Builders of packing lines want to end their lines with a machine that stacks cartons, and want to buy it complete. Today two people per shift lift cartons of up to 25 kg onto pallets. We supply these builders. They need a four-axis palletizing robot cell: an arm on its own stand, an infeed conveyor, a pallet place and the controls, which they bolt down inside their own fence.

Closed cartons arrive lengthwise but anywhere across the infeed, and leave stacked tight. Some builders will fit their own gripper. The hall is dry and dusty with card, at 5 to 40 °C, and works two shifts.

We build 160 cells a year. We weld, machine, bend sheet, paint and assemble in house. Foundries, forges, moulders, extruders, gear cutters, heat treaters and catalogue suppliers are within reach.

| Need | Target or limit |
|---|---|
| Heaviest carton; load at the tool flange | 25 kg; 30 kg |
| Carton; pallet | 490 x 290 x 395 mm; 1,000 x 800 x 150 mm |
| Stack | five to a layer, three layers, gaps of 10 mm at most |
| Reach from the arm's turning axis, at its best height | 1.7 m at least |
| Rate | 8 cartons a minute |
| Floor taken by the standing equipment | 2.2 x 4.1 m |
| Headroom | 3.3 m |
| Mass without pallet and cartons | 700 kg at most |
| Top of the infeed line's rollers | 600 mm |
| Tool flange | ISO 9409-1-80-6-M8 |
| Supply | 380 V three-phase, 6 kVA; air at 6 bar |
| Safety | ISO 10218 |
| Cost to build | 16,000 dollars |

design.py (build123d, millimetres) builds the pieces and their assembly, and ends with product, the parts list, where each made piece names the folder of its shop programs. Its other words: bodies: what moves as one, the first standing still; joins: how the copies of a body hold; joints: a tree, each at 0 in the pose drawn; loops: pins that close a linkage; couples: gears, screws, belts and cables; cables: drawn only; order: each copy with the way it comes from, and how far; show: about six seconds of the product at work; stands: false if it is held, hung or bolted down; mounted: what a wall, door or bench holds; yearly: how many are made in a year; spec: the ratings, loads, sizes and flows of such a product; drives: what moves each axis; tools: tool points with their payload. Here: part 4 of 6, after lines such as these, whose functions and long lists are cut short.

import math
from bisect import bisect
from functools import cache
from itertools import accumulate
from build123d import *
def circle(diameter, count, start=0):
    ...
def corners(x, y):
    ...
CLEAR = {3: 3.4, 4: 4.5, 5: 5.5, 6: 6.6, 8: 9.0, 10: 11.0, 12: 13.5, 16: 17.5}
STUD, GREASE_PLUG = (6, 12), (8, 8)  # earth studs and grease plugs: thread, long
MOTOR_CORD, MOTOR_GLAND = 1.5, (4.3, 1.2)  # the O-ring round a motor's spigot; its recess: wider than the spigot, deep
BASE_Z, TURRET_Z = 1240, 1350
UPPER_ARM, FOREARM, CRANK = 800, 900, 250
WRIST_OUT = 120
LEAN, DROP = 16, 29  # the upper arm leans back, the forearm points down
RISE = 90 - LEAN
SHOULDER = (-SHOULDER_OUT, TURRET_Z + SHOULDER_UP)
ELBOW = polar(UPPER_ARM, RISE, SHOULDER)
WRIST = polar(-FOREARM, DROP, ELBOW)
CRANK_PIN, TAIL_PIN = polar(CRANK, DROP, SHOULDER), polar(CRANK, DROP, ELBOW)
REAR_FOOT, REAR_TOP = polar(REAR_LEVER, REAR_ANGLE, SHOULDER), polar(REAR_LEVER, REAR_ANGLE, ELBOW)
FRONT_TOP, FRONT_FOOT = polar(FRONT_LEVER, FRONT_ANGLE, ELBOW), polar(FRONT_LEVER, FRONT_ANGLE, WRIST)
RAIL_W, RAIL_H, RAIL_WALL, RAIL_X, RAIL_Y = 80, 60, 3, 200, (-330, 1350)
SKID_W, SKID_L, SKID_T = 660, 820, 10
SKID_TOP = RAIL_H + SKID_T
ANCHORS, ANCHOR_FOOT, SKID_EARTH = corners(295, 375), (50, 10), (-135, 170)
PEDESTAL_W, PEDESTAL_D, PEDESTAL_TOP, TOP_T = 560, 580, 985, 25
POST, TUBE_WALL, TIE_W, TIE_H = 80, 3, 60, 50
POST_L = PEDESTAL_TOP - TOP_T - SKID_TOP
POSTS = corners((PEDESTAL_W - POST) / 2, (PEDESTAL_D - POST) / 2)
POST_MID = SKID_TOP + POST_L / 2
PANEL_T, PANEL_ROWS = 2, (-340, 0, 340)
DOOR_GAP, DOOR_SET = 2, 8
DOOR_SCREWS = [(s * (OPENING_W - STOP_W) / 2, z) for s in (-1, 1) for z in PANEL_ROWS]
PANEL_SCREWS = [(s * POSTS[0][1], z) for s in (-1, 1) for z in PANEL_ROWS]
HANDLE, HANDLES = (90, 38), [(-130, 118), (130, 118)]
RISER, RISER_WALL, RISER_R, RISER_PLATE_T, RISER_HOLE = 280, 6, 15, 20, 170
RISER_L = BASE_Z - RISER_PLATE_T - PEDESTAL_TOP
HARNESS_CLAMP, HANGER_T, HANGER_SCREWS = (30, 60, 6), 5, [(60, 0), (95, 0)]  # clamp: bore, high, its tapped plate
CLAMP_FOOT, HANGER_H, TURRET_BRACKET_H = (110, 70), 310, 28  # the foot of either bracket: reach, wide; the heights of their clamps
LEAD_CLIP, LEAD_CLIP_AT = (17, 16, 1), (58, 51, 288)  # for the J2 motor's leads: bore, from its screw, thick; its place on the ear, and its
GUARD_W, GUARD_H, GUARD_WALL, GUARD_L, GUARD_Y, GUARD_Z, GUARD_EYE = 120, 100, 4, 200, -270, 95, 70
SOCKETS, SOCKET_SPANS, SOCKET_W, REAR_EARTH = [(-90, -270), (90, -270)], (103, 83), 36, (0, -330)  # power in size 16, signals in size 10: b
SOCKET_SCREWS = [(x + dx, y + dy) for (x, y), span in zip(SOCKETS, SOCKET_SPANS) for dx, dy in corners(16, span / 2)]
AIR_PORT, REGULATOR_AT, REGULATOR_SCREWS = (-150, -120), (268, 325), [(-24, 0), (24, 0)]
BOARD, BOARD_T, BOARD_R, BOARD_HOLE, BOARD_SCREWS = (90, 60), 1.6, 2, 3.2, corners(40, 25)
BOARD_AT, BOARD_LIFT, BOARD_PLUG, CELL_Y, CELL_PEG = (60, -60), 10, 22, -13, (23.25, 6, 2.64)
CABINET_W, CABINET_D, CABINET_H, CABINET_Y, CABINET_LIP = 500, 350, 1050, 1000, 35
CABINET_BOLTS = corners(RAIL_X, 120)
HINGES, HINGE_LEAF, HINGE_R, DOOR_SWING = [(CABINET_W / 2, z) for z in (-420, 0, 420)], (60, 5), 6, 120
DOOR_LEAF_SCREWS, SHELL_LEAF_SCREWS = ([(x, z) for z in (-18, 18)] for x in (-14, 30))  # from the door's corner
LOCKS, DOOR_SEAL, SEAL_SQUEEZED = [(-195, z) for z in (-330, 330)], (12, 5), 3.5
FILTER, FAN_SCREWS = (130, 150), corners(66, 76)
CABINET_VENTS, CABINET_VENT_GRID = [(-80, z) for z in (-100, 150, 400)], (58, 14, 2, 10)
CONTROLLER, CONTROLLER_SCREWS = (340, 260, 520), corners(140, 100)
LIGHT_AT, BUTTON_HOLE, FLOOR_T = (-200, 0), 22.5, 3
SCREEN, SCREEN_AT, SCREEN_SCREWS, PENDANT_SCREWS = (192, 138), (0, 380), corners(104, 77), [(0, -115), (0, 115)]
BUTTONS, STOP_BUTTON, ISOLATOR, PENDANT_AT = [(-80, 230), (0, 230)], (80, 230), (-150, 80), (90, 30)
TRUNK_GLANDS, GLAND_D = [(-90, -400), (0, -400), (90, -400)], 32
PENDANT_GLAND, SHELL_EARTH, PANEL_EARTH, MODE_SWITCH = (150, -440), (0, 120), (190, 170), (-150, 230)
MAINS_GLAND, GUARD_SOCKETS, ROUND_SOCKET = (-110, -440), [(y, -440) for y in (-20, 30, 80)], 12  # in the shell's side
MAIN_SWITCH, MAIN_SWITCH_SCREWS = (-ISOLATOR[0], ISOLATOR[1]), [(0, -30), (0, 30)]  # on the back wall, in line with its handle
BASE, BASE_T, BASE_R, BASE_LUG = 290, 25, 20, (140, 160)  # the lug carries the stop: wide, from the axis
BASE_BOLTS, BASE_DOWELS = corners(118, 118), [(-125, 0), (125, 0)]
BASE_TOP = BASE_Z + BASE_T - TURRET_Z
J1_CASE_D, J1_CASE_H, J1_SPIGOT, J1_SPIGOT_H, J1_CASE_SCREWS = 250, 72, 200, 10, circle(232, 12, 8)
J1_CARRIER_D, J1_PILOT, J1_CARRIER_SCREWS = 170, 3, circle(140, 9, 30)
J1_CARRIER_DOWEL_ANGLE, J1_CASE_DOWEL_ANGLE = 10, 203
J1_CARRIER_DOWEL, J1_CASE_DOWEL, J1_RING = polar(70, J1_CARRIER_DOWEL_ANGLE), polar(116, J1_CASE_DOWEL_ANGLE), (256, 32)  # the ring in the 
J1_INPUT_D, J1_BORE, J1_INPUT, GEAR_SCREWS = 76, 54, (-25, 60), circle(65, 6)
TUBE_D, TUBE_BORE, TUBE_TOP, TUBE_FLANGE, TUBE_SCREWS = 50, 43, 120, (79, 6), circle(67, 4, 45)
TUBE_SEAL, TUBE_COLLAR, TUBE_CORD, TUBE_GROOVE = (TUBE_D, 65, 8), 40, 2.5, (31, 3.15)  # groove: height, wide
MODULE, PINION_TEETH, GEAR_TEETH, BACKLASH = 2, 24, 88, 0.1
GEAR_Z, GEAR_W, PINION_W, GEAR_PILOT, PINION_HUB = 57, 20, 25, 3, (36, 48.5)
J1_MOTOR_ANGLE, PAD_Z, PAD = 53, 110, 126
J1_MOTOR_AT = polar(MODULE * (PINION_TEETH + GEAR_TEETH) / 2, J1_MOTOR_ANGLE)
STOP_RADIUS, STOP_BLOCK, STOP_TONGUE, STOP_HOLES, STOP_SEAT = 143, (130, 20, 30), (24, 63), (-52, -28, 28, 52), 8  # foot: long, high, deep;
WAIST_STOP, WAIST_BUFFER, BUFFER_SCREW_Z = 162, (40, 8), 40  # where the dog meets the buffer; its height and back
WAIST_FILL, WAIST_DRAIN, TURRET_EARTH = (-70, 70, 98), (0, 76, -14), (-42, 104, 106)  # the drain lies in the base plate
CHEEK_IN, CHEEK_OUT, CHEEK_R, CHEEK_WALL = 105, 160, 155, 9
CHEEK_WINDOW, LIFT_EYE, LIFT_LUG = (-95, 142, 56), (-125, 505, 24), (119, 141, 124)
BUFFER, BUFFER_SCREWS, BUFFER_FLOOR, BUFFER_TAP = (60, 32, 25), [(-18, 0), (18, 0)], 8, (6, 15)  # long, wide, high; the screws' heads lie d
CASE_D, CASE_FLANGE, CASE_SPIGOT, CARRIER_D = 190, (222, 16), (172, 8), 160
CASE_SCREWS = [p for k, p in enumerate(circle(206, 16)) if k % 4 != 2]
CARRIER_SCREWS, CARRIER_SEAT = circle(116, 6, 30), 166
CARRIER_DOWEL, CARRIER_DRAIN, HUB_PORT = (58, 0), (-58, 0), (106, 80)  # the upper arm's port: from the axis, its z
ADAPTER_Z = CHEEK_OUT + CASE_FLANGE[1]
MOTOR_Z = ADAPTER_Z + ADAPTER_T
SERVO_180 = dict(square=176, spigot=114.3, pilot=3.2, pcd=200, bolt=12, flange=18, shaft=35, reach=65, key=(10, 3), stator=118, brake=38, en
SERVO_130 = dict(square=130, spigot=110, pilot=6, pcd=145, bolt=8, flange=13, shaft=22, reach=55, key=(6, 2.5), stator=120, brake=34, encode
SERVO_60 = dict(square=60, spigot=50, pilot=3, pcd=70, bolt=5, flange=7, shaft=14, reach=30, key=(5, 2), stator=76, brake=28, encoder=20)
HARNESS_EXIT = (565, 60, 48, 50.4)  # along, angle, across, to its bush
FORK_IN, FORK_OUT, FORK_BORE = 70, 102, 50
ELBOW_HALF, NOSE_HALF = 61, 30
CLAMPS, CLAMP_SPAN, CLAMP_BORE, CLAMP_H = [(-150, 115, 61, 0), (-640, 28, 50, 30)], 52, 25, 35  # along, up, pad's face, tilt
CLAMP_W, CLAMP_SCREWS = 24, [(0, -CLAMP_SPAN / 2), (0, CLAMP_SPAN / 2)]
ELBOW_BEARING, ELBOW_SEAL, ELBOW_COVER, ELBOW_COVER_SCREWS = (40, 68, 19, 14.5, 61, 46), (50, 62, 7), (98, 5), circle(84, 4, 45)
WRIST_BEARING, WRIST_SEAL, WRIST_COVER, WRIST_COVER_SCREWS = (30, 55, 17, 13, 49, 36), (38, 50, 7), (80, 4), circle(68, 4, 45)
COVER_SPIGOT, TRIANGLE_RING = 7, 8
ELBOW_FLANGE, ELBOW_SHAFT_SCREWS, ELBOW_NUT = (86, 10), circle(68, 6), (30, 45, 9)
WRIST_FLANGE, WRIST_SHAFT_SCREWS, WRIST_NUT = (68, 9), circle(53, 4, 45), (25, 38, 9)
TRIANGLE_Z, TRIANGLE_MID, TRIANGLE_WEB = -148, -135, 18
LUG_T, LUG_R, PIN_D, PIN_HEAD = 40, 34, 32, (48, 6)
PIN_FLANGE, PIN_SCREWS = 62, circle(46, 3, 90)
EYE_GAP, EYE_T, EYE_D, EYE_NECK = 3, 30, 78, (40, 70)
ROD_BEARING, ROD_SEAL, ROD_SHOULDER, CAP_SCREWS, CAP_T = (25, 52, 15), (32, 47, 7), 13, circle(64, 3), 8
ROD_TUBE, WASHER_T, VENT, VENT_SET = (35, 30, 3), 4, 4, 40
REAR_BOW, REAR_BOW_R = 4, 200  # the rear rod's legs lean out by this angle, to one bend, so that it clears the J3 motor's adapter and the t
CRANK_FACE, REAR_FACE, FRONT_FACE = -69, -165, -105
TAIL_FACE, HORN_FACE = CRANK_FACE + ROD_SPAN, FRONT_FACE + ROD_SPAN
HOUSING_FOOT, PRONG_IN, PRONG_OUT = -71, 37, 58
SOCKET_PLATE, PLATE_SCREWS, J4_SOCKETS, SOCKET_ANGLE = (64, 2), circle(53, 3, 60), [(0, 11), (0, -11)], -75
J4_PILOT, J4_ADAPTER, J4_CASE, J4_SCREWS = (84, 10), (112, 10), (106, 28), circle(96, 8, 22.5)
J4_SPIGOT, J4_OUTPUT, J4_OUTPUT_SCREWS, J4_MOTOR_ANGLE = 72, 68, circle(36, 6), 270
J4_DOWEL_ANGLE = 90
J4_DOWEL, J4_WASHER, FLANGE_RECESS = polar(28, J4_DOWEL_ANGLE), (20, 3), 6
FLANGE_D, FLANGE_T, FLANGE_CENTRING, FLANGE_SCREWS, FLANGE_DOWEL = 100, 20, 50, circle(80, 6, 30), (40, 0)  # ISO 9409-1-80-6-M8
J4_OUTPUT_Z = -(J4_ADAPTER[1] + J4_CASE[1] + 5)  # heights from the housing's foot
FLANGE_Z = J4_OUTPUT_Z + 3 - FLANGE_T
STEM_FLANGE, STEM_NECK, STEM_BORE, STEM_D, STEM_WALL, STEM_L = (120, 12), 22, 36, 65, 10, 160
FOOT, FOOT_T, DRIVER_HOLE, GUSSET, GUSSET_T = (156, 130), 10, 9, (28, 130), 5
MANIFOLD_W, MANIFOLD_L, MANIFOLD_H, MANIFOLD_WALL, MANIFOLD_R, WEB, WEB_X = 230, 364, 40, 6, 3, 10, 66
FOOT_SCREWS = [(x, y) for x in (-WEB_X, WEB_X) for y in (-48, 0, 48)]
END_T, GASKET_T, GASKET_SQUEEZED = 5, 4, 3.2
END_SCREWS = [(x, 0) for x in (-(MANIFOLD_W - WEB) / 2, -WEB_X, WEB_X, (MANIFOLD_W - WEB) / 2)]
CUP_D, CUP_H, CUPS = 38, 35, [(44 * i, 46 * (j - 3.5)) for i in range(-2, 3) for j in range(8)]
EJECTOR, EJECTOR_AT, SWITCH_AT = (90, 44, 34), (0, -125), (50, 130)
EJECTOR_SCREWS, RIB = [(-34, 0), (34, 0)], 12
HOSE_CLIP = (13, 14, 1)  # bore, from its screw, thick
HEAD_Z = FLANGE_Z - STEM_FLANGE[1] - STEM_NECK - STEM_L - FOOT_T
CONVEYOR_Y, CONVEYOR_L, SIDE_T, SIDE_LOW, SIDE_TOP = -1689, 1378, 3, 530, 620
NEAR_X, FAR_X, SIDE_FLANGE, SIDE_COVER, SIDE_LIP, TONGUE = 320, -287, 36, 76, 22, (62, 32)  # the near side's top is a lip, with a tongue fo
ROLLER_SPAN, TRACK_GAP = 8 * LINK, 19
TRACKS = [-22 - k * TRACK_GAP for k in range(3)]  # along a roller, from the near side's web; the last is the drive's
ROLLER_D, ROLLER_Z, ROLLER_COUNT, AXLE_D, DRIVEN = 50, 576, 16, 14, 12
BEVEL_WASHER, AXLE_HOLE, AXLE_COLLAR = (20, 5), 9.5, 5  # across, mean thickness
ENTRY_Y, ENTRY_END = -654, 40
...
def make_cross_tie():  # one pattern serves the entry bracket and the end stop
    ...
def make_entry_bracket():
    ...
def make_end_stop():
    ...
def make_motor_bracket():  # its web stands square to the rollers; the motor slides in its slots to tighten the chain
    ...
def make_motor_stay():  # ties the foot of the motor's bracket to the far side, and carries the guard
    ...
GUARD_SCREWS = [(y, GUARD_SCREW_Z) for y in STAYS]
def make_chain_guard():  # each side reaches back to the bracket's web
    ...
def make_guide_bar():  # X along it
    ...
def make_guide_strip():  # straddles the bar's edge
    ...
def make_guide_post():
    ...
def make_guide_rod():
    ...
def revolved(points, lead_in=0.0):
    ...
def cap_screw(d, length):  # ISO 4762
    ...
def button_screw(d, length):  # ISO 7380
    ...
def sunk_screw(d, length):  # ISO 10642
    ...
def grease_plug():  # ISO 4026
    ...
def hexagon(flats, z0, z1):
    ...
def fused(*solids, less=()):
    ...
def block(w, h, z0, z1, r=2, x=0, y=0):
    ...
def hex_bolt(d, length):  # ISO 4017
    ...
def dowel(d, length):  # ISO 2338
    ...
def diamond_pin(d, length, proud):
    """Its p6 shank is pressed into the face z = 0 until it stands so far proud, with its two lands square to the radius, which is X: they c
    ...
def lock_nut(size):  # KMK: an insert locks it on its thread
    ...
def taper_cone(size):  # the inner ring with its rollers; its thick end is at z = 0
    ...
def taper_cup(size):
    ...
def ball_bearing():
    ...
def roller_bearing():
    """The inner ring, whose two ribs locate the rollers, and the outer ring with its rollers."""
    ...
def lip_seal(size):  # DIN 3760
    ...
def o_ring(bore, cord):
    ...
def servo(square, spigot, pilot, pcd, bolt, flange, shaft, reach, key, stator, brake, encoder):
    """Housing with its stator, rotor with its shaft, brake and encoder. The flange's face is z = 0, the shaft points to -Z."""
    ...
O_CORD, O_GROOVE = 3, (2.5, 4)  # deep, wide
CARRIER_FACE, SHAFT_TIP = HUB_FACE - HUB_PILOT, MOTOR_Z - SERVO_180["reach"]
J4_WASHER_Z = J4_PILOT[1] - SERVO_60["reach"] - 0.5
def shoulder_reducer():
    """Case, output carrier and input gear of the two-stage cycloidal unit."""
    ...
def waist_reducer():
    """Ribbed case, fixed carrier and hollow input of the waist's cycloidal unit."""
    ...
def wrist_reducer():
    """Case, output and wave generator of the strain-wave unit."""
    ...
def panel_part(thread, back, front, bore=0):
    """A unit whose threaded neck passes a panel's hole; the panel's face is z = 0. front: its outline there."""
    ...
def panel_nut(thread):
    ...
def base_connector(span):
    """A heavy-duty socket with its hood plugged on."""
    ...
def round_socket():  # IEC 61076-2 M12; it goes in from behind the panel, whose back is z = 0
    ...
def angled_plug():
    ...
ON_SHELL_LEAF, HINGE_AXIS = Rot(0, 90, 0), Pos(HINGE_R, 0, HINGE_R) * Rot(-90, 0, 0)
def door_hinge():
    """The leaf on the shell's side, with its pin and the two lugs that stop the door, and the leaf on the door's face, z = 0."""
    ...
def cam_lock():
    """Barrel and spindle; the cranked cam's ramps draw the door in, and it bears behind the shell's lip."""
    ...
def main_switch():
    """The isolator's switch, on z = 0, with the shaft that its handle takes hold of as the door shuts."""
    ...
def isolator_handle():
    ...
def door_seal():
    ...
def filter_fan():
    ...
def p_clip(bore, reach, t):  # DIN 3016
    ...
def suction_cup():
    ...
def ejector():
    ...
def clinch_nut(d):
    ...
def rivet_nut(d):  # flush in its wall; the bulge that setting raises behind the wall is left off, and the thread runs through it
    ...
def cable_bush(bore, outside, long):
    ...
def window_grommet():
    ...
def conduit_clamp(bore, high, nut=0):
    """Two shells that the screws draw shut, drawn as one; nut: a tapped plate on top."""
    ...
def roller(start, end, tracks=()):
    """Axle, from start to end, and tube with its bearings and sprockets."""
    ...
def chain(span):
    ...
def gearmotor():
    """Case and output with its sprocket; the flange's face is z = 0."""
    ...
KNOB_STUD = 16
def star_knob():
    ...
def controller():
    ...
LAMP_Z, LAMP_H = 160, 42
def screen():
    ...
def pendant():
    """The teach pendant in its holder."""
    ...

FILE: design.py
def regulator():
    """Filter bowl, regulator and gauge on their stand."""
    return fused(block(64, 36, 0, 4, 4), block(30, 6, 3, 190, 1, 0, -15), block(52, 52, 150, 195, 4, 0, 12), Pos(0, 14) * spun([(0, 70), (10, 70), (20, 82), (20, 151), (0, 151)]), Pos(0, 14) * rod(36, 194, 248),
                 Solid.make_cylinder(20, 22, Plane((0, 37, 172), z_dir=(0, 1, 0))), less=[Pos(x, y) * rod(CLEAR[6], -1, 5) for x, y in REGULATOR_SCREWS])


def handle():
    """A pocket pull whose barbs snap behind the door."""
    w, h = HANDLE[0] - 8.2, HANDLE[1] - 8.2
    barbs = [Solid.extrude(Face(Wire.make_polygon([(-15, s * (h / 2 - 1), -8), (-15, s * (h / 2 + 0.6), -PANEL_T - 0.05), (-15, s * (h / 2 - 1), -PANEL_T - 0.05)])), (30, 0, 0)) for s in (-1, 1)]
    return fused(block(*HANDLE, 0, 2, 4), block(w, h, -20, 1), *barbs, less=[block(w - 3, h - 3, -18.5, 3, 1)])


def pallet():
    (w, d, h), (fw, fd) = PALLET, PALLET_FOOT
    with BuildPart() as part:
        add(block(w, d, h - PALLET_DECK, h, 25))
        with BuildSketch(Plane.XY.offset(h - PALLET_DECK)):
            with GridLocations((w - fw) / 2 - 2, (d - fd) / 2 - 2, 3, 3):
                RectangleRounded(fw, fd, 22)
        extrude(amount=PALLET_DECK - h, taper=4)
    return part.part


def carton():
    with BuildPart() as part:
        Box(*CARTON, align=ON_FLOOR)
        with Locations((0, 0, CARTON[2])):
            Box(CARTON[0], 3, 3, align=HANGING, mode=Mode.SUBTRACT)
    return part.part


# ---- Places ----

def side(y, z, angle=0, x=0):
    """A frame on a pivot of the arm: Z along the pivot, X at angle above the rearward level."""
    return Pos(x, y, z) * ACROSS * Rot(0, 0, angle)


def pair(frame):
    return [frame, frame * FLIP]


def at(frames, points=((0, 0),), z=0, turn=Location()):
    return [place * turn for frame in frames for place in on(frame, points, z)]


WAIST, BASE_FACE = Pos(0, 0, TURRET_Z), Pos(0, 0, BASE_Z)
AT_TURRET, AT_UPPER, AT_CRANK, AT_FORE, AT_WRIST = side(0, TURRET_Z), side(*SHOULDER, RISE), side(*SHOULDER, DROP), side(*ELBOW, DROP), side(*WRIST)
J1_MOTOR = WAIST * Pos(*J1_MOTOR_AT, PAD_Z) * Rot(0, 0, J1_MOTOR_ANGLE + 90)
J1_ROTOR, J1_GEAR = J1_MOTOR * Rot(0, 0, 180 / PINION_TEETH), WAIST * Rot(0, 0, J1_MOTOR_ANGLE)
PINION_Z = -SERVO_130["pilot"] - 1 - PINION_HUB[1]
DRIVES, OUTPUTS = [side(*SHOULDER), side(*SHOULDER) * Rot(0, 180, 0)], [AT_UPPER, AT_CRANK * FLIP]
MOTORS = [DRIVES[0] * Pos(0, 0, MOTOR_Z), DRIVES[1] * Pos(0, 0, MOTOR_Z) * Rot(0, 0, -90)]  # J2's plugs look down, J3's to the rear
ELBOW_SHAFT = side(*ELBOW, RISE)
ELBOW_HUB, NOSE, TRIANGLE_HUB = pair(AT_FORE), pair(side(*WRIST, DROP)), pair(side(*ELBOW, 0, TRIANGLE_Z))
ROD_ENDS = [side(*CRANK_PIN, RISE, CRANK_FACE), side(*TAIL_PIN, RISE + 180, TAIL_FACE) * FLIP,  # push rod
            side(*REAR_FOOT, RISE - REAR_BOW, REAR_FACE) * FLIP, side(*REAR_TOP, RISE + 180 + REAR_BOW, REAR_FACE) * FLIP,  # rear rod
            side(*FRONT_TOP, DROP + 180, FRONT_FACE), side(*FRONT_FOOT, DROP, HORN_FACE) * FLIP]  # front rod
EYE_FACE, EYE_MID = EYE_GAP + EYE_T, EYE_GAP + EYE_T / 2
FLANGED_PINS = [side(*TAIL_PIN, DROP, TAIL_FACE) * FLIP, side(*FRONT_TOP, 0, FRONT_FACE), side(*FRONT_FOOT, 0, HORN_FACE) * FLIP]
BRACKETS = [Pos(0, 0, z) * Rot(0, 0, -90) for z in (SKID_TOP, TURRET_Z + PAD_Z)]
HARNESS_CLAMPS = [bracket * on_upright(high) for bracket, high in zip(BRACKETS, (HANGER_H, TURRET_BRACKET_H))]
CLAMP_PLACES = [*(AT_FORE * frame * Pos(0, 0, face) for frame, face in ON_CLAMPS), AT_WRIST * ON_WRIST_CLAMP, BRACKETS[1] * ON_WING, AT_UPPER * ON_ARM_CLAMP]
WRIST_SOCKETS = on(AT_WRIST * ON_WINDOW, J4_SOCKETS)
J4 = Pos(0, WRIST[0] - WRIST_OUT, WRIST[1] + HOUSING_FOOT)
J4_MOTOR, HEAD = J4 * Pos(0, 0, J4_PILOT[1]) * Rot(0, 0, J4_MOTOR_ANGLE), J4 * Pos(0, 0, HEAD_Z)
HEAD_ENDS = [HEAD * Pos(0, 0, -MANIFOLD_H / 2) * Rot(way, 0, 0) * Pos(0, 0, MANIFOLD_L / 2) for way in (90, -90)]
TO_FRONT, TO_REAR, TO_LEFT = Rot(90, 0, 0), Rot(0, 0, 180) * Rot(90, 0, 0), Rot(0, 0, 180) * ACROSS
DOOR_Y = PEDESTAL_D / 2 - DOOR_SET - PANEL_T
FRONT, REAR = Pos(0, -DOOR_Y, POST_MID) * TO_FRONT, Pos(0, DOOR_Y, POST_MID) * TO_REAR
FLANKS = [Pos(PEDESTAL_W / 2, 0, POST_MID) * ACROSS, Pos(-PEDESTAL_W / 2, 0, POST_MID) * TO_LEFT]
TIE_Z, TIE_SET = (SKID_TOP + TIE_H / 2, SKID_TOP + POST_L - TIE_H / 2), 36
STOP_INNER = STOP_RADIUS - STOP_BLOCK[2] / 2
STOP_BLOCKS = [BASE_FACE * Pos(0, STOP_INNER, BASE_T) * TO_REAR, WAIST * Pos(0, -STOP_INNER, 0) * TO_FRONT * Rot(0, 0, 180)]
ON_BOARD = REAR * Pos(*BOARD_AT, PANEL_T) * FLIP
GUARD = Pos((SKID_W + GUARD_W) / 2, GUARD_Y, GUARD_Z)
EYES = [GUARD * Pos(GUARD_W / 2, GUARD_EYE, 0) * ACROSS, Pos(GUIDE_X - GUIDE_BAR[0] / 2, CONVEYOR_Y + EYE_Y, GUIDE_Z) * TO_LEFT]
CABINET_FLOOR = Pos(0, CABINET_MID, RAIL_H + FLOOR_T)
CABINET = CABINET_FLOOR * Pos(0, 0, CABINET_H / 2)
PANEL = CABINET * Pos(0, CABINET_D / 2, 0) * TO_REAR * Pos(0, 0, SEAL_SQUEEZED + PANEL_T)
CABINET_BACK, CABINET_SIDE = CABINET * Pos(0, -CABINET_D / 2, 0) * TO_FRONT, CABINET * Pos(CABINET_W / 2, 0, 0) * ACROSS
IN_VENTS = at([CABINET_SIDE], CABINET_VENTS, -PANEL_T, FLIP) + on(CABINET_SIDE, CABINET_VENTS, PANEL_T - CABINET_W)
HINGE_PLACES, LOCK_PLACES, SIDE_SOCKETS = on(PANEL, HINGES), on(PANEL, LOCKS), on(CABINET_SIDE, GUARD_SOCKETS, -PANEL_T)
LIGHT = CABINET_FLOOR * Pos(*LIGHT_AT, CABINET_H + PANEL_T)
GLANDS = on(CABINET_BACK, TRUNK_GLANDS) + on(CABINET_SIDE, [MAINS_GLAND]) + on(PANEL, [PENDANT_GLAND])
CONTROLS = on(PANEL, [*BUTTONS, STOP_BUTTON, MODE_SWITCH, ISOLATOR])
BED = Pos(0, CONVEYOR_Y, 0)
LEG_PLACES = [BED * Pos(x, y) * Rot(0, 0, 180 * (x < 0)) for x, y in LEGS]
AXLES = [BED * frame for frame in ON_ROLLERS]
PLAIN_AXLES, ENTRY_AXLE = AXLES[:DRIVEN] + AXLES[DRIVEN + 1:], side(CONVEYOR_Y + ENTRY_Y, ROLLER_Z)
DRIVE, HALF_TURN = BED * ON_DRIVE, Rot(0, 180, 0)
GEARMOTOR, SCREW_SEATS = DRIVE * Pos(0, 0, MOTOR_FACE), (-BED_SPAN - WEB_RUN - BEVEL_WASHER[1], WEB_RUN + BEVEL_WASHER[1])
BEVEL_WASHERS = at(AXLES, z=AXLE_ENDS[0], turn=HALF_TURN) + at(AXLES, z=AXLE_ENDS[1]) + at(AXLES, z=SCREW_SEATS[0]) + at(AXLES, z=SCREW_SEATS[1], turn=HALF_TURN)  # inside the webs, then outside
GUIDE = BED * Pos(GUIDE_X - GUIDE_BAR[0] / 2, GUIDE_Y, GUIDE_Z) * TO_LEFT
POST_PLACES = on(BED, POST_HOLES, SIDE_TOP)
STRIPS = [BED * Pos(GUIDE_X, GUIDE_Y, GUIDE_Z + s * GUIDE_BAR[1] / 2) * Rot(s * 90, 0, 0) for s in (1, -1)]
GUIDE_HOLES = [(GUIDE_Y - y, 0) for y in GUIDE_POSTS]
EARTHS = [REAR * Pos(*REAR_EARTH, PANEL_T) * FLIP, CABINET_BACK * Pos(*SHELL_EARTH) * FLIP, PANEL * Pos(*PANEL_EARTH) * FLIP, GEARMOTOR * Pos(*BRACKET_EARTH, BRACKET_T) * FLIP]
PORTS = [WAIST * Pos(WAIST_FILL), *(drive * Pos(0, 0, ADAPTER_Z) * ADAPTER_PORT[0] for drive in DRIVES),  # inlets
         BASE_FACE * Pos(0, 0, BASE_T) * BASE_DRAIN[0], AT_UPPER * ARM_DRAIN[0], AT_CRANK * CRANK_DRAIN[0], *(AT_TURRET * mouth for mouth, _ in ON_SIDE_PORTS)]  # outlets
BUFFERS = [*(AT_UPPER * pad for pad in ON_PADS), *(AT_CRANK * pad for pad in ON_CRANK), *(AT_TURRET * pad for pad in ON_J2_SEATS)]
BUSHES = [AT_TURRET * Pos(*CHEEK_WINDOW[:2]) * turn * Pos(0, 0, -CHEEK_IN) for turn in (FLIP, Location())]


def layer(k):
    """Five cartons, two lengthwise and three across; each layer is the one below turned round."""
    long, wide, high = CARTON
    spots = [Pos(-(long + CARTON_GAP) / 2, s * (long + CARTON_GAP) / 2) * Rot(0, 0, 90) for s in (-1, 1)] + [Pos((wide + CARTON_GAP) / 2, s * (wide + CARTON_GAP)) for s in (-1, 0, 1)]
    return [Pos(*PALLET_AT, PALLET[2] + k * high) * Rot(0, 0, 180 * k) * spot for spot in spots]


PICK = BED * Pos(GUIDE_X - STRIP[0] / 2 - CARTON[1] / 2 - 1, STOP_FACE - CARTON[0] / 2 - 1, ROLLER_Z + ROLLER_D / 2) * Rot(0, 0, 90)
CARTONS = [place for k in range(LAYERS) for place in layer(k)] + [PICK]


def copies(part, places):
    return [place * part for place in places]


if __name__ == "__main__":
    big, medium, small = servo(**SERVO_180), servo(**SERVO_130), servo(**SERVO_60)
    j1_unit, shoulder_unit, j4_unit, conveyor_motor = waist_reducer(), shoulder_reducer(), wrist_reducer(), gearmotor()
    plain_roller, driven_roller, entry_roller = roller(*AXLE_ENDS, TRACKS[:2]), roller(*AXLE_ENDS, TRACKS), roller(FAR_X, ENTRY_END)
    lamp = revolved([(0, 0), (22, 0), (22, LAMP_H), (0, LAMP_H)], 1)
    hinge_parts, lock_parts, push_rings, rod_rings = door_hinge(), cam_lock(), roller_bearing(), ball_bearing()
    assembly = Compound(children=[
        *copies(make_skid_rail(), [Pos(x, RAIL_MID, RAIL_H / 2) * Rot(-90, 0, 0) for x in (-RAIL_X, RAIL_X)]),  # Skid rail
        Pos(0, 0, RAIL_H) * make_skid_plate(),  # Skid plate-1
        *copies(make_anchor_foot(), on(Location(), ANCHORS, RAIL_H / 2)),  # Anchor foot
        GUARD * TO_FRONT * make_sensor_guard(),  # Sensor guard-1
        *copies(make_post(), [Pos(x, y, POST_MID) * Rot(0, 0, 180 * (x < 0)) for x, y in POSTS]),  # Post
        *copies(make_front_tie(), [Rot(0, 0, a) * Pos(0, TIE_SET - PEDESTAL_D / 2, z) * ACROSS for z in TIE_Z for a in (0, 180)]),  # Front tie
        *copies(make_side_tie(), [Rot(0, 0, a) * Pos(TIE_SET - PEDESTAL_W / 2, 0, z) * TO_FRONT for z in TIE_Z for a in (0, 180)]),  # Side tie
        Pos(0, 0, PEDESTAL_TOP - TOP_T) * make_top_plate(),  # Top plate-1
        BRACKETS[0] * make_harness_hanger(),  # Harness hanger-1
        BRACKETS[1] * make_turret_bracket(),  # Turret bracket-1
        *copies(cap_screw(6, 16), at(BRACKETS, HANGER_SCREWS, HANGER_T)),  # Hanger screw
        BRACKETS[1] * ON_EAR * p_clip(*LEAD_CLIP),  # Lead clip-1
        BRACKETS[1] * ON_EAR * Pos(0, 0, LEAD_CLIP[2]) * button_screw(5, 8),  # Clip screw-1
        *copies(conduit_clamp(*HARNESS_CLAMP), HARNESS_CLAMPS),  # Harness clamp
        *copies(cap_screw(5, 65), at(HARNESS_CLAMPS, CLAMP_SCREWS, -HANGER_T, FLIP)),  # Harness clamp screw
        Pos(0, 0, PEDESTAL_TOP + RISER_L / 2) * make_riser(),  # Riser-1
        Pos(0, 0, BASE_Z - RISER_PLATE_T) * make_riser_plate(),  # Riser plate-1
        *copies(make_door_stop(), at([FRONT, REAR], DOOR_SCREWS[1::3])),  # Door stop
        *copies(make_side_panel(), [FLANKS[0], Pos(-PEDESTAL_W - PANEL_T, 0, 0) * FLANKS[0]]),  # Side panel
        *copies(rivet_nut(5), at(FLANKS, PANEL_SCREWS)),  # Post nut
        *copies(button_screw(5, 12), at(FLANKS, PANEL_SCREWS, PANEL_T)),  # Side panel screw
        FRONT * make_door(),  # Door-1
        *copies(handle(), on(FRONT, HANDLES, PANEL_T)),  # Door handle
        REAR * make_rear_panel(),  # Rear panel-1
        *copies(button_screw(5, 8), at([FRONT, REAR], DOOR_SCREWS, PANEL_T)),  # Door screw
        REAR * Pos(*SOCKETS[0], PANEL_T) * base_connector(SOCKET_SPANS[0]),  # Base connector-1
        REAR * Pos(*SOCKETS[1], PANEL_T) * base_connector(SOCKET_SPANS[1]),  # Signal connector-1
        *copies(cap_screw(4, 10), on(REAR, SOCKET_SCREWS, PANEL_T + 5)),  # Connector screw
        *copies(clinch_nut(4), at([REAR], SOCKET_SCREWS, turn=FLIP) + at([PANEL * Pos(*SCREEN_AT)], SCREEN_SCREWS, -PANEL_T, FLIP)),  # Small clinch nut
        *copies(revolved([(0, 0), (STUD[0] / 2, 0), (STUD[0] / 2, STUD[1] - 0.6), (STUD[0] / 2 - 0.6, STUD[1]), (0, STUD[1])]), EARTHS),  # Earth stud
        *copies(fused(hexagon(10, 0, 5.2), less=[rod(STUD[0], -1, 6)]), at(EARTHS[:3], z=PANEL_T) + at(EARTHS[3:], z=BRACKET_T)),  # Earth nut
        *copies(cap_screw(6, 10), [Pos(*SKID_EARTH, SKID_TOP), WAIST * Pos(TURRET_EARTH)]),  # Earth screw
        REAR * Pos(*AIR_PORT, PANEL_T) * panel_part(14, 20, [(10, 0), (10, 5), (8, 5), (8, 16)], 7),  # Air union-1
        REAR * Pos(*AIR_PORT) * panel_nut(14),  # Union nut-1
        *copies(revolved(ring(3, 4.2, 0, BOARD_LIFT + PANEL_T)), on(ON_BOARD, BOARD_SCREWS)),  # Standoff
        ON_BOARD * Pos(0, 0, BOARD_LIFT + PANEL_T) * make_battery_board(),  # Battery board-1
        *copies(cap_screw(3, 8), on(ON_BOARD, BOARD_SCREWS, BOARD_LIFT + PANEL_T + BOARD_T)),  # Board screw
        Pos(*REGULATOR_AT, SKID_TOP) * regulator(),  # Filter regulator-1
        *copies(cap_screw(6, 12), on(Pos(*REGULATOR_AT), REGULATOR_SCREWS, SKID_TOP + 4)),  # Regulator screw
        *copies(panel_part(18, 50, [(12, 0), (12, 3), (9, 4)]), EYES),  # Photo-eye
        *copies(panel_nut(18), [EYES[0] * Pos(0, 0, -4), EYES[1] * Pos(0, 0, -GUIDE_BAR[0])]),  # Eye nut
        CABINET_FLOOR * Pos(0, 0, -FLOOR_T) * make_cabinet_floor(),  # Cabinet floor-1
        CABINET * make_cabinet_shell(),  # Cabinet shell-1
        CABINET_FLOOR * Pos(0, 0, CABINET_H) * make_cabinet_roof(),  # Cabinet roof-1
        *copies(make_cabinet_sill(), on(PANEL, [(0, s * (CABINET_H - CABINET_LIP) / 2) for s in (-1, 1)], -SEAL_SQUEEZED - 2 * PANEL_T)),  # Cabinet sill
        CABINET_BACK * Pos(*MAIN_SWITCH, -PANEL_T) * FLIP * main_switch(),  # Main switch-1
        *copies(button_screw(5, 10), on(CABINET_BACK, shifted(MAIN_SWITCH_SCREWS, MAIN_SWITCH))),  # Switch screw
        IN_VENTS[0] * filter_fan(),  # Filter fan-1
        *copies(button_screw(5, 10), on(CABINET_SIDE, shifted(FAN_SCREWS, CABINET_VENTS[0]))),  # Fan screw
        *copies(fused(block(*FILTER, 0, 8, 4)), IN_VENTS[1:]),  # Vent filter
        *copies(round_socket(), SIDE_SOCKETS),  # Guard socket
        *copies(rivet_nut(8), on(CABINET_FLOOR, CABINET_BOLTS, -FLOOR_T)),  # Rail nut
        *copies(cap_screw(8, 16), on(CABINET_FLOOR, CABINET_BOLTS)),  # Cabinet bolt
        CABINET_FLOOR * controller(),  # Controller-1
        *copies(clinch_nut(6), at([CABINET_FLOOR], CONTROLLER_SCREWS, -FLOOR_T, FLIP)),  # Floor nut
        *copies(cap_screw(6, 10), on(CABINET_FLOOR, CONTROLLER_SCREWS, 3)),  # Controller screw
        PANEL * Pos(0, 0, -PANEL_T) * make_cabinet_panel(),  # Cabinet panel-1
        PANEL * Pos(0, 0, -PANEL_T) * door_seal(),  # Door seal-1
        *copies(hinge_parts[0], HINGE_PLACES),  # Hinge leaf
        *copies(hinge_parts[1], HINGE_PLACES),  # Hinge flap
        *copies(button_screw(5, 10), at([place * ON_SHELL_LEAF for place in HINGE_PLACES], SHELL_LEAF_SCREWS, HINGE_LEAF[1]) + at(HINGE_PLACES, DOOR_LEAF_SCREWS, HINGE_LEAF[1])),  # Hinge screw
        *copies(clinch_nut(5), at([place * ON_SHELL_LEAF for place in HINGE_PLACES], SHELL_LEAF_SCREWS, -PANEL_T, FLIP) + at([PANEL], shifted(DOOR_LEAF_SCREWS, *HINGES) + shifted(PENDANT_SCREWS, PENDANT_AT), -PANEL_T, FLIP)),  # Clinch nut
        *copies(lock_parts[0], LOCK_PLACES),  # Lock barrel
        *copies(lock_parts[1], LOCK_PLACES),  # Lock cam
        PANEL * Pos(*SCREEN_AT) * screen(),  # Screen-1
        *copies(cap_screw(4, 10), on(PANEL * Pos(*SCREEN_AT), SCREEN_SCREWS, 6)),  # Screen screw
        *copies(panel_part(22, 40, [(14.5, 0), (14.5, 9), (11, 9), (11, 12)]), CONTROLS[:2]),  # Push button
        CONTROLS[2] * panel_part(22, 40, [(15, 0), (15, 12), (9, 12), (9, 20), (20, 20), (20, 28), (12, 33)]),  # Stop button-1
        CONTROLS[3] * fused(panel_part(22, 40, [(14.5, 0), (14.5, 9), (9, 9), (9, 16)]), block(2.4, 20, 15, 40, 1)),  # Mode switch-1
        CONTROLS[4] * isolator_handle(),  # Isolator-1
        LIGHT * panel_part(22, 12, [(28, 0), (24, 12), (10, 16), (10, 125), (22, 130), (22, LAMP_Z)]),  # Light pole-1
        LIGHT * Pos(0, 0, LAMP_Z) * lamp,  # Green lamp-1
        LIGHT * Pos(0, 0, LAMP_Z + LAMP_H) * lamp,  # Amber lamp-1
        LIGHT * Pos(0, 0, LAMP_Z + 2 * LAMP_H) * lamp,  # Red lamp-1
        *copies(panel_nut(22), at([*CONTROLS, *LOCK_PLACES, LIGHT], z=-PANEL_T)),  # Panel nut
        *copies(panel_part(GLAND_D, 10, [(20, 0), (20, 6), (17, 6), (17, 24), (13, 30)], 20), GLANDS),  # Cable gland
        *copies(panel_nut(GLAND_D), at(GLANDS, z=-PANEL_T)),  # Gland nut
        PANEL * Pos(*PENDANT_AT) * pendant(),  # Pendant-1
        *copies(button_screw(5, 8), on(PANEL * Pos(*PENDANT_AT), PENDANT_SCREWS, 3)),  # Pendant screw

        BASE_FACE * Pos(0, 0, BASE_T) * make_base_plate(),  # Base plate-1
        *copies(hex_bolt(16, 45), on(BASE_FACE, BASE_BOLTS, BASE_T)),  # Base bolt
        *copies(dowel(12, 40), on(BASE_FACE, BASE_DOWELS, -RISER_PLATE_T)),  # Base dowel
        *copies(make_stop_block(), STOP_BLOCKS),  # Stop block

        *copies(cap_screw(12, 30), at([stop * Rot(-90, 0, 0) for stop in STOP_BLOCKS], [(x, -STOP_BLOCK[2] / 2) for x in STOP_HOLES], STOP_SEAT)),  # Stop screw
        BASE_FACE * Pos(0, STOP_RADIUS, BASE_T + STOP_TONGUE[1] - WAIST_BUFFER[0] / 2) * make_waist_buffer(),  # Waist buffer-1
        STOP_BLOCKS[0] * Pos(0, BUFFER_SCREW_Z, STOP_BLOCK[2] + WAIST_BUFFER[1]) * button_screw(6, 20),  # Buffer screw-1
        WAIST * Pos(*J1_CARRIER_DOWEL, BASE_TOP - J1_PILOT) * Rot(0, 0, J1_CARRIER_DOWEL_ANGLE) * diamond_pin(8, 24, 10),  # J1 carrier dowel-1
        WAIST * j1_unit[1],  # J1 carrier-1
        *copies(cap_screw(12, 40), at([BASE_FACE], J1_CARRIER_SCREWS, turn=FLIP)),  # J1 carrier screw
        BASE_FACE * make_cable_tube(),  # Cable tube-1
        BASE_FACE * Pos(0, 0, TUBE_GROOVE[0]) * o_ring(TUBE_D, TUBE_CORD),  # Tube O-ring-1
        *copies(cap_screw(5, 16), at([BASE_FACE], TUBE_SCREWS, -TUBE_FLANGE[1], FLIP)),  # Tube screw
        WAIST * j1_unit[0],  # J1 case-1
        WAIST * Pos(0, 0, 5) * o_ring(J1_SPIGOT - 2 * O_GROOVE[0], O_CORD),  # J1 O-ring-1
        *copies(cap_screw(10, 90), at([WAIST], J1_CASE_SCREWS, -J1_CASE_H, FLIP)),  # J1 case screw
        J1_GEAR * j1_unit[2],  # J1 input-1
        J1_GEAR * Pos(0, 0, GEAR_Z) * make_centre_gear(),  # Centre gear-1
        *copies(cap_screw(5, 20), on(J1_GEAR, GEAR_SCREWS, GEAR_Z + GEAR_W - 8)),  # Gear screw
        AT_TURRET * make_turret(),  # Turret-1
        WAIST * Pos(*J1_CASE_DOWEL) * Rot(0, 0, J1_CASE_DOWEL_ANGLE) * FLIP * diamond_pin(6, 16, 7),  # J1 case dowel-1
        WAIST * Pos(0, 0, PAD_Z - TUBE_SEAL[2] - 1) * lip_seal(TUBE_SEAL),  # Tube seal-1
        *copies(cable_bush(CHEEK_WINDOW[2] - 8, CHEEK_WINDOW[2], 52), BUSHES),  # Cheek bush
        *copies(grease_plug(), at(PORTS, z=-0.5)),  # Grease plug
        J1_MOTOR * Pos(0, 0, -MOTOR_GLAND[1] / 2) * o_ring(SERVO_130["spigot"], MOTOR_CORD),  # J1 motor O-ring-1
        J1_MOTOR * medium[0],  # J1 stator-1
        J1_ROTOR * medium[1],  # J1 rotor-1
        J1_MOTOR * medium[2],  # J1 brake-1
        J1_MOTOR * medium[3],  # J1 encoder-1
        *copies(cap_screw(8, 25), on(J1_MOTOR, circle(SERVO_130["pcd"], 4, 45), SERVO_130["flange"])),  # J1 motor screw
        J1_ROTOR * Pos(0, 0, PINION_Z) * make_pinion(),  # Pinion-1
        J1_ROTOR * Pos(0, 0, PINION_Z - WASHER_T) * FLIP * cap_screw(8, 20),  # Pinion screw-1

        *copies(shoulder_unit[0], DRIVES),  # Shoulder case
        *copies(shoulder_unit[1], OUTPUTS),  # Shoulder carrier
        *copies(shoulder_unit[2], DRIVES),  # Shoulder input
        *copies(o_ring(CASE_SPIGOT[0] - 2 * O_GROOVE[0], O_CORD), at(DRIVES, z=ADAPTER_Z + 4.5)),  # Shoulder O-ring
        *copies(cap_screw(12, 90), at(OUTPUTS, CARRIER_SCREWS, CARRIER_SEAT)),  # Carrier screw
        *copies(diamond_pin(10, 20, 7), at(OUTPUTS, [CARRIER_DOWEL], CARRIER_FACE)),  # Carrier dowel
        *copies(make_motor_adapter(), at(DRIVES, z=ADAPTER_Z)),  # Motor adapter
        *copies(cap_screw(8, 45), at(DRIVES, CASE_SCREWS, MOTOR_Z - 9)),  # Case screw
        *copies(o_ring(int(SERVO_180["spigot"]), MOTOR_CORD), at(MOTORS, z=-MOTOR_GLAND[1] / 2)),  # Motor O-ring
        *copies(big[0], MOTORS),  # Shoulder stator
        *copies(big[1], at(DRIVES, z=MOTOR_Z)),  # Shoulder rotor
        *copies(big[2], MOTORS),  # Shoulder brake
        *copies(big[3], MOTORS),  # Shoulder encoder
        *copies(cap_screw(8, 30), at(DRIVES, z=SHAFT_TIP - 16, turn=FLIP)),  # Input screw
        *copies(cap_screw(12, 40), at(MOTORS, circle(SERVO_180["pcd"], 4, 45), SERVO_180["flange"])),  # Shoulder motor screw
        AT_UPPER * make_upper_arm(),  # Upper arm-1
        AT_UPPER * ON_EXIT * Pos(0, 0, HARNESS_EXIT[3]) * cable_bush(CLAMP_BORE, HARNESS_EXIT[2], 8),  # Conduit bush-1
        AT_UPPER * ON_SIDE_LAND * window_grommet(),  # Window grommet-1
        AT_CRANK * make_crank(),  # Crank-1
        *copies(make_buffer(), BUFFERS),  # Buffer
        *copies(button_screw(6, 20), at(BUFFERS, BUFFER_SCREWS, BUFFER_FLOOR)),  # Pad screw
        side(*CRANK_PIN, RISE, CRANK_FACE + EYE_MID) * make_push_rod(),  # Push rod-1

        AT_FORE * make_forearm(),  # Forearm-1
        ELBOW_SHAFT * make_elbow_shaft(),  # Elbow shaft-1
        *copies(cap_screw(6, 16), on(ELBOW_SHAFT * FLIP, ELBOW_SHAFT_SCREWS, FORK_OUT + ELBOW_FLANGE[1] - 6)),  # Elbow shaft screw
        ELBOW_SHAFT * Pos(0, 0, ELBOW_INNER) * make_elbow_sleeve(),  # Elbow sleeve-1
        ELBOW_SHAFT * Pos(0, 0, ELBOW_NUT_Z) * lock_nut(ELBOW_NUT),  # Elbow nut-1
        *copies(taper_cone(ELBOW_BEARING), at(ELBOW_HUB, z=ELBOW_INNER)),  # Elbow cone
        *copies(taper_cup(ELBOW_BEARING), at(ELBOW_HUB, z=ELBOW_INNER)),  # Elbow cup
        ELBOW_SHAFT * make_elbow_spacer(),  # Elbow spacer-1
        *copies(make_elbow_cover(), at(ELBOW_HUB, z=ELBOW_HALF)),  # Elbow cover
        *copies(lip_seal(ELBOW_SEAL), at(ELBOW_HUB, z=ELBOW_INNER + 1)),  # Elbow seal
        *copies(sunk_screw(5, 16), at(ELBOW_HUB, ELBOW_COVER_SCREWS, ELBOW_HALF + ELBOW_COVER[1])),  # Elbow cover screw
        *copies(conduit_clamp(CLAMP_BORE, CLAMP_H), CLAMP_PLACES),  # Conduit clamp
        *copies(cap_screw(5, 45), at(CLAMP_PLACES, CLAMP_SCREWS, CLAMP_H)),  # Clamp screw
        side(*ELBOW) * make_triangle(),  # Triangle-1
        TRIANGLE_HUB[1] * Pos(0, 0, WRIST_INNER) * make_triangle_ring(),  # Triangle ring-1
        TRIANGLE_HUB[1] * Pos(0, 0, NOSE_HALF) * make_triangle_cap(),  # Triangle cap-1
        AT_WRIST * make_wrist_housing(),  # Wrist housing-1
        AT_WRIST * WRIST_VENT[0] * Pos(0, 0, -0.5) * grease_plug(),  # Vent plug-1
        AT_WRIST * ON_WINDOW * make_socket_plate(),  # Socket plate-1
        *copies(cap_screw(4, 8), on(AT_WRIST * ON_WINDOW, PLATE_SCREWS, SOCKET_PLATE[1])),  # Plate screw
        *copies(round_socket(), WRIST_SOCKETS),  # Wrist socket
        *copies(panel_nut(ROUND_SOCKET), at(WRIST_SOCKETS, z=SOCKET_PLATE[1], turn=FLIP) + at(SIDE_SOCKETS, z=PANEL_T, turn=FLIP)),  # Socket nut
        *copies(angled_plug(), WRIST_SOCKETS),  # Wrist plug
        AT_WRIST * make_wrist_shaft(),  # Wrist shaft-1
        *copies(cap_screw(5, 16), on(AT_WRIST * FLIP, WRIST_SHAFT_SCREWS, PRONG_OUT + WRIST_FLANGE[1] - 5)),  # Wrist shaft screw
        AT_WRIST * Pos(0, 0, WRIST_INNER) * make_wrist_sleeve(),  # Wrist sleeve-1
        *copies(lock_nut(WRIST_NUT), [AT_WRIST * Pos(0, 0, WRIST_NUT_Z), TRIANGLE_HUB[1] * Pos(0, 0, WRIST_INNER + TRIANGLE_RING)]),  # Wrist nut
        *copies(taper_cone(WRIST_BEARING), at(NOSE + TRIANGLE_HUB, z=WRIST_INNER)),  # Wrist cone
        *copies(taper_cup(WRIST_BEARING), at(NOSE + TRIANGLE_HUB, z=WRIST_INNER)),  # Wrist cup
        *copies(make_wrist_spacer(), [NOSE[0], TRIANGLE_HUB[0]]),  # Wrist spacer
        *copies(make_wrist_cover(), at(NOSE + TRIANGLE_HUB[:1], z=NOSE_HALF)),  # Wrist cover
        *copies(lip_seal(WRIST_SEAL), at(NOSE + TRIANGLE_HUB[:1], z=WRIST_INNER + 1)),  # Wrist seal
        *copies(sunk_screw(4, 12), at(NOSE + TRIANGLE_HUB, WRIST_COVER_SCREWS, NOSE_HALF + WRIST_COVER[1])),  # Wrist cover screw

        *copies(make_rod_eye(), at(ROD_ENDS[2:4], z=EYE_FACE)),  # Rear rod eye
        *copies(make_rod_eye(), at(ROD_ENDS[4:], z=EYE_FACE)),  # Rod eye
        ROD_ENDS[2] * Pos(EYE_NECK[1], 0, EYE_MID) * ACROSS * REAR_TUBE_FOOT.inverse() * make_rear_rod_tube(),  # Rear rod tube-1
        ROD_ENDS[4] * Pos(FOREARM / 2, 0, EYE_MID) * ACROSS * make_front_rod_tube(),  # Front rod tube-1
        *copies(make_rod_pin(), [ROD_ENDS[k] for k in (0, 2, 3)]),  # Rod pin
        *copies(make_flanged_pin(), FLANGED_PINS),  # Flanged pin
        *copies(sunk_screw(5, 16), at([pin * FLIP for pin in FLANGED_PINS], PIN_SCREWS, LUG_T + PIN_HEAD[1])),  # Pin flange screw
        *copies(push_rings[0], at(ROD_ENDS[:2], z=ROD_SHOULDER)),  # Push inner ring
        *copies(push_rings[1], at(ROD_ENDS[:2], z=ROD_SHOULDER)),  # Push outer ring
        *copies(rod_rings[0], at(ROD_ENDS[2:], z=ROD_SHOULDER)),  # Rod inner ring
        *copies(rod_rings[1], at(ROD_ENDS[2:], z=ROD_SHOULDER)),  # Rod outer ring
        *copies(lip_seal(ROD_SEAL), at(ROD_ENDS, z=EYE_GAP + ROD_SEAL[2], turn=FLIP)),  # Rod seal
        *copies(make_end_washer(), [*at(ROD_ENDS, z=JOURNAL_END), J1_ROTOR * Pos(0, 0, PINION_Z - WASHER_T)]),  # End washer
        *copies(button_screw(8, 16), at(ROD_ENDS, z=JOURNAL_END + WASHER_T)),  # Pin screw
        *copies(make_rod_cap(), at(ROD_ENDS, z=EYE_FACE)),  # Rod cap
        *copies(sunk_screw(5, 16), at(ROD_ENDS, CAP_SCREWS, EYE_FACE + CAP_T)),  # Cap screw

        J4 * make_j4_adapter(),  # J4 adapter-1
        J4_MOTOR * small[0],  # J4 stator-1
        J4_MOTOR * small[1],  # J4 rotor-1
        J4_MOTOR * small[2],  # J4 brake-1
        J4_MOTOR * small[3],  # J4 encoder-1
        *copies(cap_screw(5, 16), on(J4_MOTOR, circle(SERVO_60["pcd"], 4, 45), SERVO_60["flange"])),  # J4 motor screw
        J4 * j4_unit[0],  # J4 case-1
        J4 * j4_unit[1],  # J4 output-1
        J4 * Rot(0, 0, J4_MOTOR_ANGLE) * j4_unit[2],  # J4 wave generator-1
        J4 * Pos(0, 0, J4_WASHER_Z - J4_WASHER[1]) * make_j4_washer(),  # J4 washer-1
        J4 * Pos(0, 0, J4_WASHER_Z - J4_WASHER[1]) * FLIP * cap_screw(5, 16),  # J4 input screw-1
        *copies(cap_screw(5, 45), at([J4], J4_SCREWS, 6 - J4_ADAPTER[1] - J4_CASE[1], FLIP)),  # J4 case screw
        J4 * Pos(0, 0, FLANGE_Z) * make_tool_flange(),  # Tool flange-1
        *copies(cap_screw(6, 16), at([J4], J4_OUTPUT_SCREWS, FLANGE_Z + FLANGE_RECESS + 6, FLIP)),  # J4 output screw
        J4 * Pos(*J4_DOWEL, J4_OUTPUT_Z) * Rot(0, 0, J4_DOWEL_ANGLE) * diamond_pin(5, 12, 6),  # J4 dowel-1
        J4 * Pos(*FLANGE_DOWEL, FLANGE_Z - 10) * dowel(8, 20),  # Flange dowel-1
        J4 * Pos(0, 0, FLANGE_Z) * make_stem_flange(),  # Stem flange-1
        *copies(cap_screw(8, 25), at([J4], FLANGE_SCREWS, FLANGE_Z - STEM_FLANGE[1], FLIP)),  # Stem screw
        HEAD * Pos(0, 0, FOOT_T + STEM_L / 2) * make_stem_tube(),  # Stem tube-1
        HEAD * make_stem_foot(),  # Stem foot-1
        *copies(make_gusset(), [HEAD * Rot(0, 0, a) * Pos(STEM_D / 2, GUSSET_T / 2, FOOT_T) * TO_FRONT for a in (60, 120, 240, 300)]),  # Gusset
        HEAD * Pos(0, 0, -MANIFOLD_H / 2) * make_manifold(),  # Manifold-1
        HEAD * Pos(*FOOT_SCREWS[0], FOOT_T) * p_clip(*HOSE_CLIP),  # Hose clip-1
        *copies(cap_screw(5, 20), on(HEAD, FOOT_SCREWS[:1], FOOT_T + HOSE_CLIP[2]) + on(HEAD, FOOT_SCREWS[1:], FOOT_T)),  # Foot screw
        *copies(make_end_gasket(), HEAD_ENDS),  # End gasket
        *copies(make_end_plate(), at(HEAD_ENDS, z=GASKET_SQUEEZED)),  # End plate
        *copies(cap_screw(5, 16), at(HEAD_ENDS, END_SCREWS, GASKET_SQUEEZED + END_T)),  # End screw
        *copies(suction_cup(), on(HEAD, CUPS, -MANIFOLD_H)),  # Suction cup
        HEAD * Pos(*EJECTOR_AT) * ejector(),  # Ejector-1
        *copies(cap_screw(5, 45), on(HEAD * Pos(*EJECTOR_AT), EJECTOR_SCREWS, EJECTOR[2])),  # Ejector screw
        HEAD * Pos(*SWITCH_AT) * panel_part(5, 5, [(8, 0), (8, 6), (12, 6), (12, 28), (5, 32)]),  # Vacuum switch-1

        BED * make_near_side(),  # Near side-1
        BED * make_far_side(),  # Far side-1
        *copies(clinch_nut(6), on(BED, NEAR_BOLTS + FAR_BOLTS, SIDE_LOW + SIDE_T) + on(BED, STAY_BOLTS, BRACKET_LOW + BRACKET_T)),  # Bed nut
        BED * make_chain_cover(),  # Chain cover-1
        BED * make_chain_comb(),  # Chain comb-1
        *copies(clinch_nut(5), at([BED], COVER_SCREWS, SIDE_TOP - SIDE_T, FLIP) + on(BED, COMB_SCREWS, SIDE_LOW + SIDE_T + PANEL_T)),  # Cover nut
        *copies(button_screw(5, 8), on(BED, COVER_SCREWS, SIDE_TOP + PANEL_T) + at([BED], COMB_SCREWS, SIDE_LOW, FLIP)),  # Cover screw
        *copies(make_leg(), at(LEG_PLACES, z=LEG_FOOT + PLUG_T + LEG_L / 2, turn=Rot(0, 0, 180))),  # Leg
        *copies(make_leg_plug(), at(LEG_PLACES, z=LEG_FOOT)),  # Leg plug
        *copies(make_leg_plate(), at(LEG_PLACES, z=SIDE_LOW - LEG_PLATE[2])),  # Leg plate
        *copies(make_brace(), [BED * Pos(0, y, BRACE_Z) * ACROSS * Rot(0, 0, -90) for _, y in LEGS[1:3]]),  # Brace
        BED * Pos(0, 0, BRACE_Z) * TO_FRONT * Rot(0, 0, -90) * make_stretcher(),  # Stretcher-1
        *copies(revolved([(0, 0), (40, 0), (40, 7), (30, 18), (12, 26), (8, 26), (8, 125), (0, 125)]), LEG_PLACES),  # Levelling foot
        *copies(fused(hexagon(24, 0, 8), less=[rod(16, -1, 9)]), at(LEG_PLACES, z=LEG_FOOT - 8)),  # Foot nut
        *copies(cap_screw(6, 12), at(LEG_PLACES, [(BOLT_X - LEGS[0][0], s * LEG_BOLT_Y) for s in (-1, 1)], SIDE_LOW - LEG_PLATE[2], FLIP)),  # Leg bolt
        *copies(make_cross_tie(), on(BED, [(0, -CROSS_Y), (0, CROSS_Y)], SIDE_LOW)),  # Cross tie
        *copies(cap_screw(6, 20), at([BED], corners(BOLT_X, CROSS_Y), SIDE_LOW - CROSS[1], FLIP)),  # Tie bolt
        BED * Pos(0, -CROSS_Y, 0) * make_entry_bracket(),  # Entry bracket-1
        BED * Pos(END_STOP_X, 0, 0) * make_end_stop(),  # End stop-1
        *copies(button_screw(6, 12), on(BED * Pos(0, -CROSS_Y), ENTRY_BOLTS, SIDE_LOW + SIDE_T) + on(BED * Pos(0, CROSS_Y), STOP_BOLTS, SIDE_LOW + BRACKET_T)),  # Bracket screw
        *copies(plain_roller[0], PLAIN_AXLES),  # Roller axle
        *copies(plain_roller[1], PLAIN_AXLES),  # Roller
        AXLES[DRIVEN] * driven_roller[0],  # Driven axle-1
        AXLES[DRIVEN] * driven_roller[1],  # Driven roller-1
        ENTRY_AXLE * entry_roller[0],  # Entry axle-1
        ENTRY_AXLE * entry_roller[1],  # Entry roller-1
        *copies(button_screw(8, 16), [ENTRY_AXLE * Pos(0, 0, FAR_X - SIDE_T) * FLIP, ENTRY_AXLE * Pos(0, 0, ENTRY_END + SIDE_T)]),  # Entry screw
        *copies(make_bevel_washer(), BEVEL_WASHERS),  # Bevel washer
        *copies(button_screw(8, 25), at(AXLES, z=SCREW_SEATS[0], turn=FLIP)),  # Far axle screw
        *copies(button_screw(8, 25), at(AXLES, z=SCREW_SEATS[1])),  # Near axle screw
        *copies(chain(ROLLER_SPAN), at(AXLES[:-1], z=TRACKS[1])),  # Roller chain
        DRIVE * Pos(0, 0, TRACKS[2]) * Rot(0, 0, 90) * chain(DRIVE_DROP),  # Drive chain-1
        BED * make_motor_bracket(),  # Motor bracket-1
        *copies(cap_screw(6, 12), at([BED], NEAR_BOLTS[-2:], SIDE_LOW - BRACKET_T, FLIP)),  # Motor bracket bolt
        *copies(make_motor_stay(), on(BED, [(0, y) for y in STAYS])),  # Motor stay
        *copies(cap_screw(6, 12), at([BED], FAR_BOLTS[-2:], SIDE_LOW - STAY_T, FLIP)),  # Stay bolt
        *copies(cap_screw(6, 16), at([BED], STAY_BOLTS, GUARD_LOW, FLIP)),  # Bracket foot bolt
        GEARMOTOR * conveyor_motor[0],  # Gearmotor-1
        GEARMOTOR * conveyor_motor[1],  # Gearmotor output-1
        *copies(cap_screw(8, 16), on(GEARMOTOR, GEARMOTOR_SCREWS, BRACKET_T)),  # Gearmotor screw
        BED * make_chain_guard(),  # Chain guard-1
        *copies(button_screw(6, 10), on(BED * ACROSS, GUARD_SCREWS, NEAR_X)),  # Guard screw
        *copies(make_guide_post(), POST_PLACES),  # Guide post
        *copies(button_screw(8, 16), at(POST_PLACES, z=-SIDE_T, turn=FLIP)),  # Post screw
        *copies(star_knob(), at(POST_PLACES, z=GUIDE_Z - SIDE_TOP + GUIDE_ROD[0] / 2 + KNOB_STUD)),  # Star knob
        GUIDE * make_guide_bar(),  # Guide bar-1
        *copies(make_guide_rod(), on(GUIDE, GUIDE_HOLES, -GUIDE_BAR[0])),  # Guide rod
        *copies(sunk_screw(6, 20), on(GUIDE, GUIDE_HOLES)),  # Guide screw
        *copies(make_guide_strip(), STRIPS),  # Guide strip
        *copies(sunk_screw(4, 16), at([strip * Rot(-90, 0, 0) for strip in STRIPS], [(0, z) for z in STRIP_SCREWS], STRIP[1] - STRIP[2])),  # Strip screw
        Pos(*PALLET_AT) * pallet(),  # Pallet-1

        *copies(carton(), CARTONS),  # Carton
    ])


# ---- The product ----

def made(name, material, finish, **more):
    return {name: {"folder": name.lower().replace(" ", "_"), "material": material, "finish": finish, **more}}


def bought(what, *names, **more):
    return {name: {"bought": what, **more} for name in names}


def unit(what, finish, material="steel C45", **parts):
    """The parts of one bought unit: name = grams, or (grams, threads)."""
    return {name.replace("_", " "): {"bought": what, "finish": finish, "material": material, "grams": v[0] if isinstance(v, tuple) else v, **({"threads": v[1]} if isinstance(v, tuple) else {})} for name, v in parts.items()}
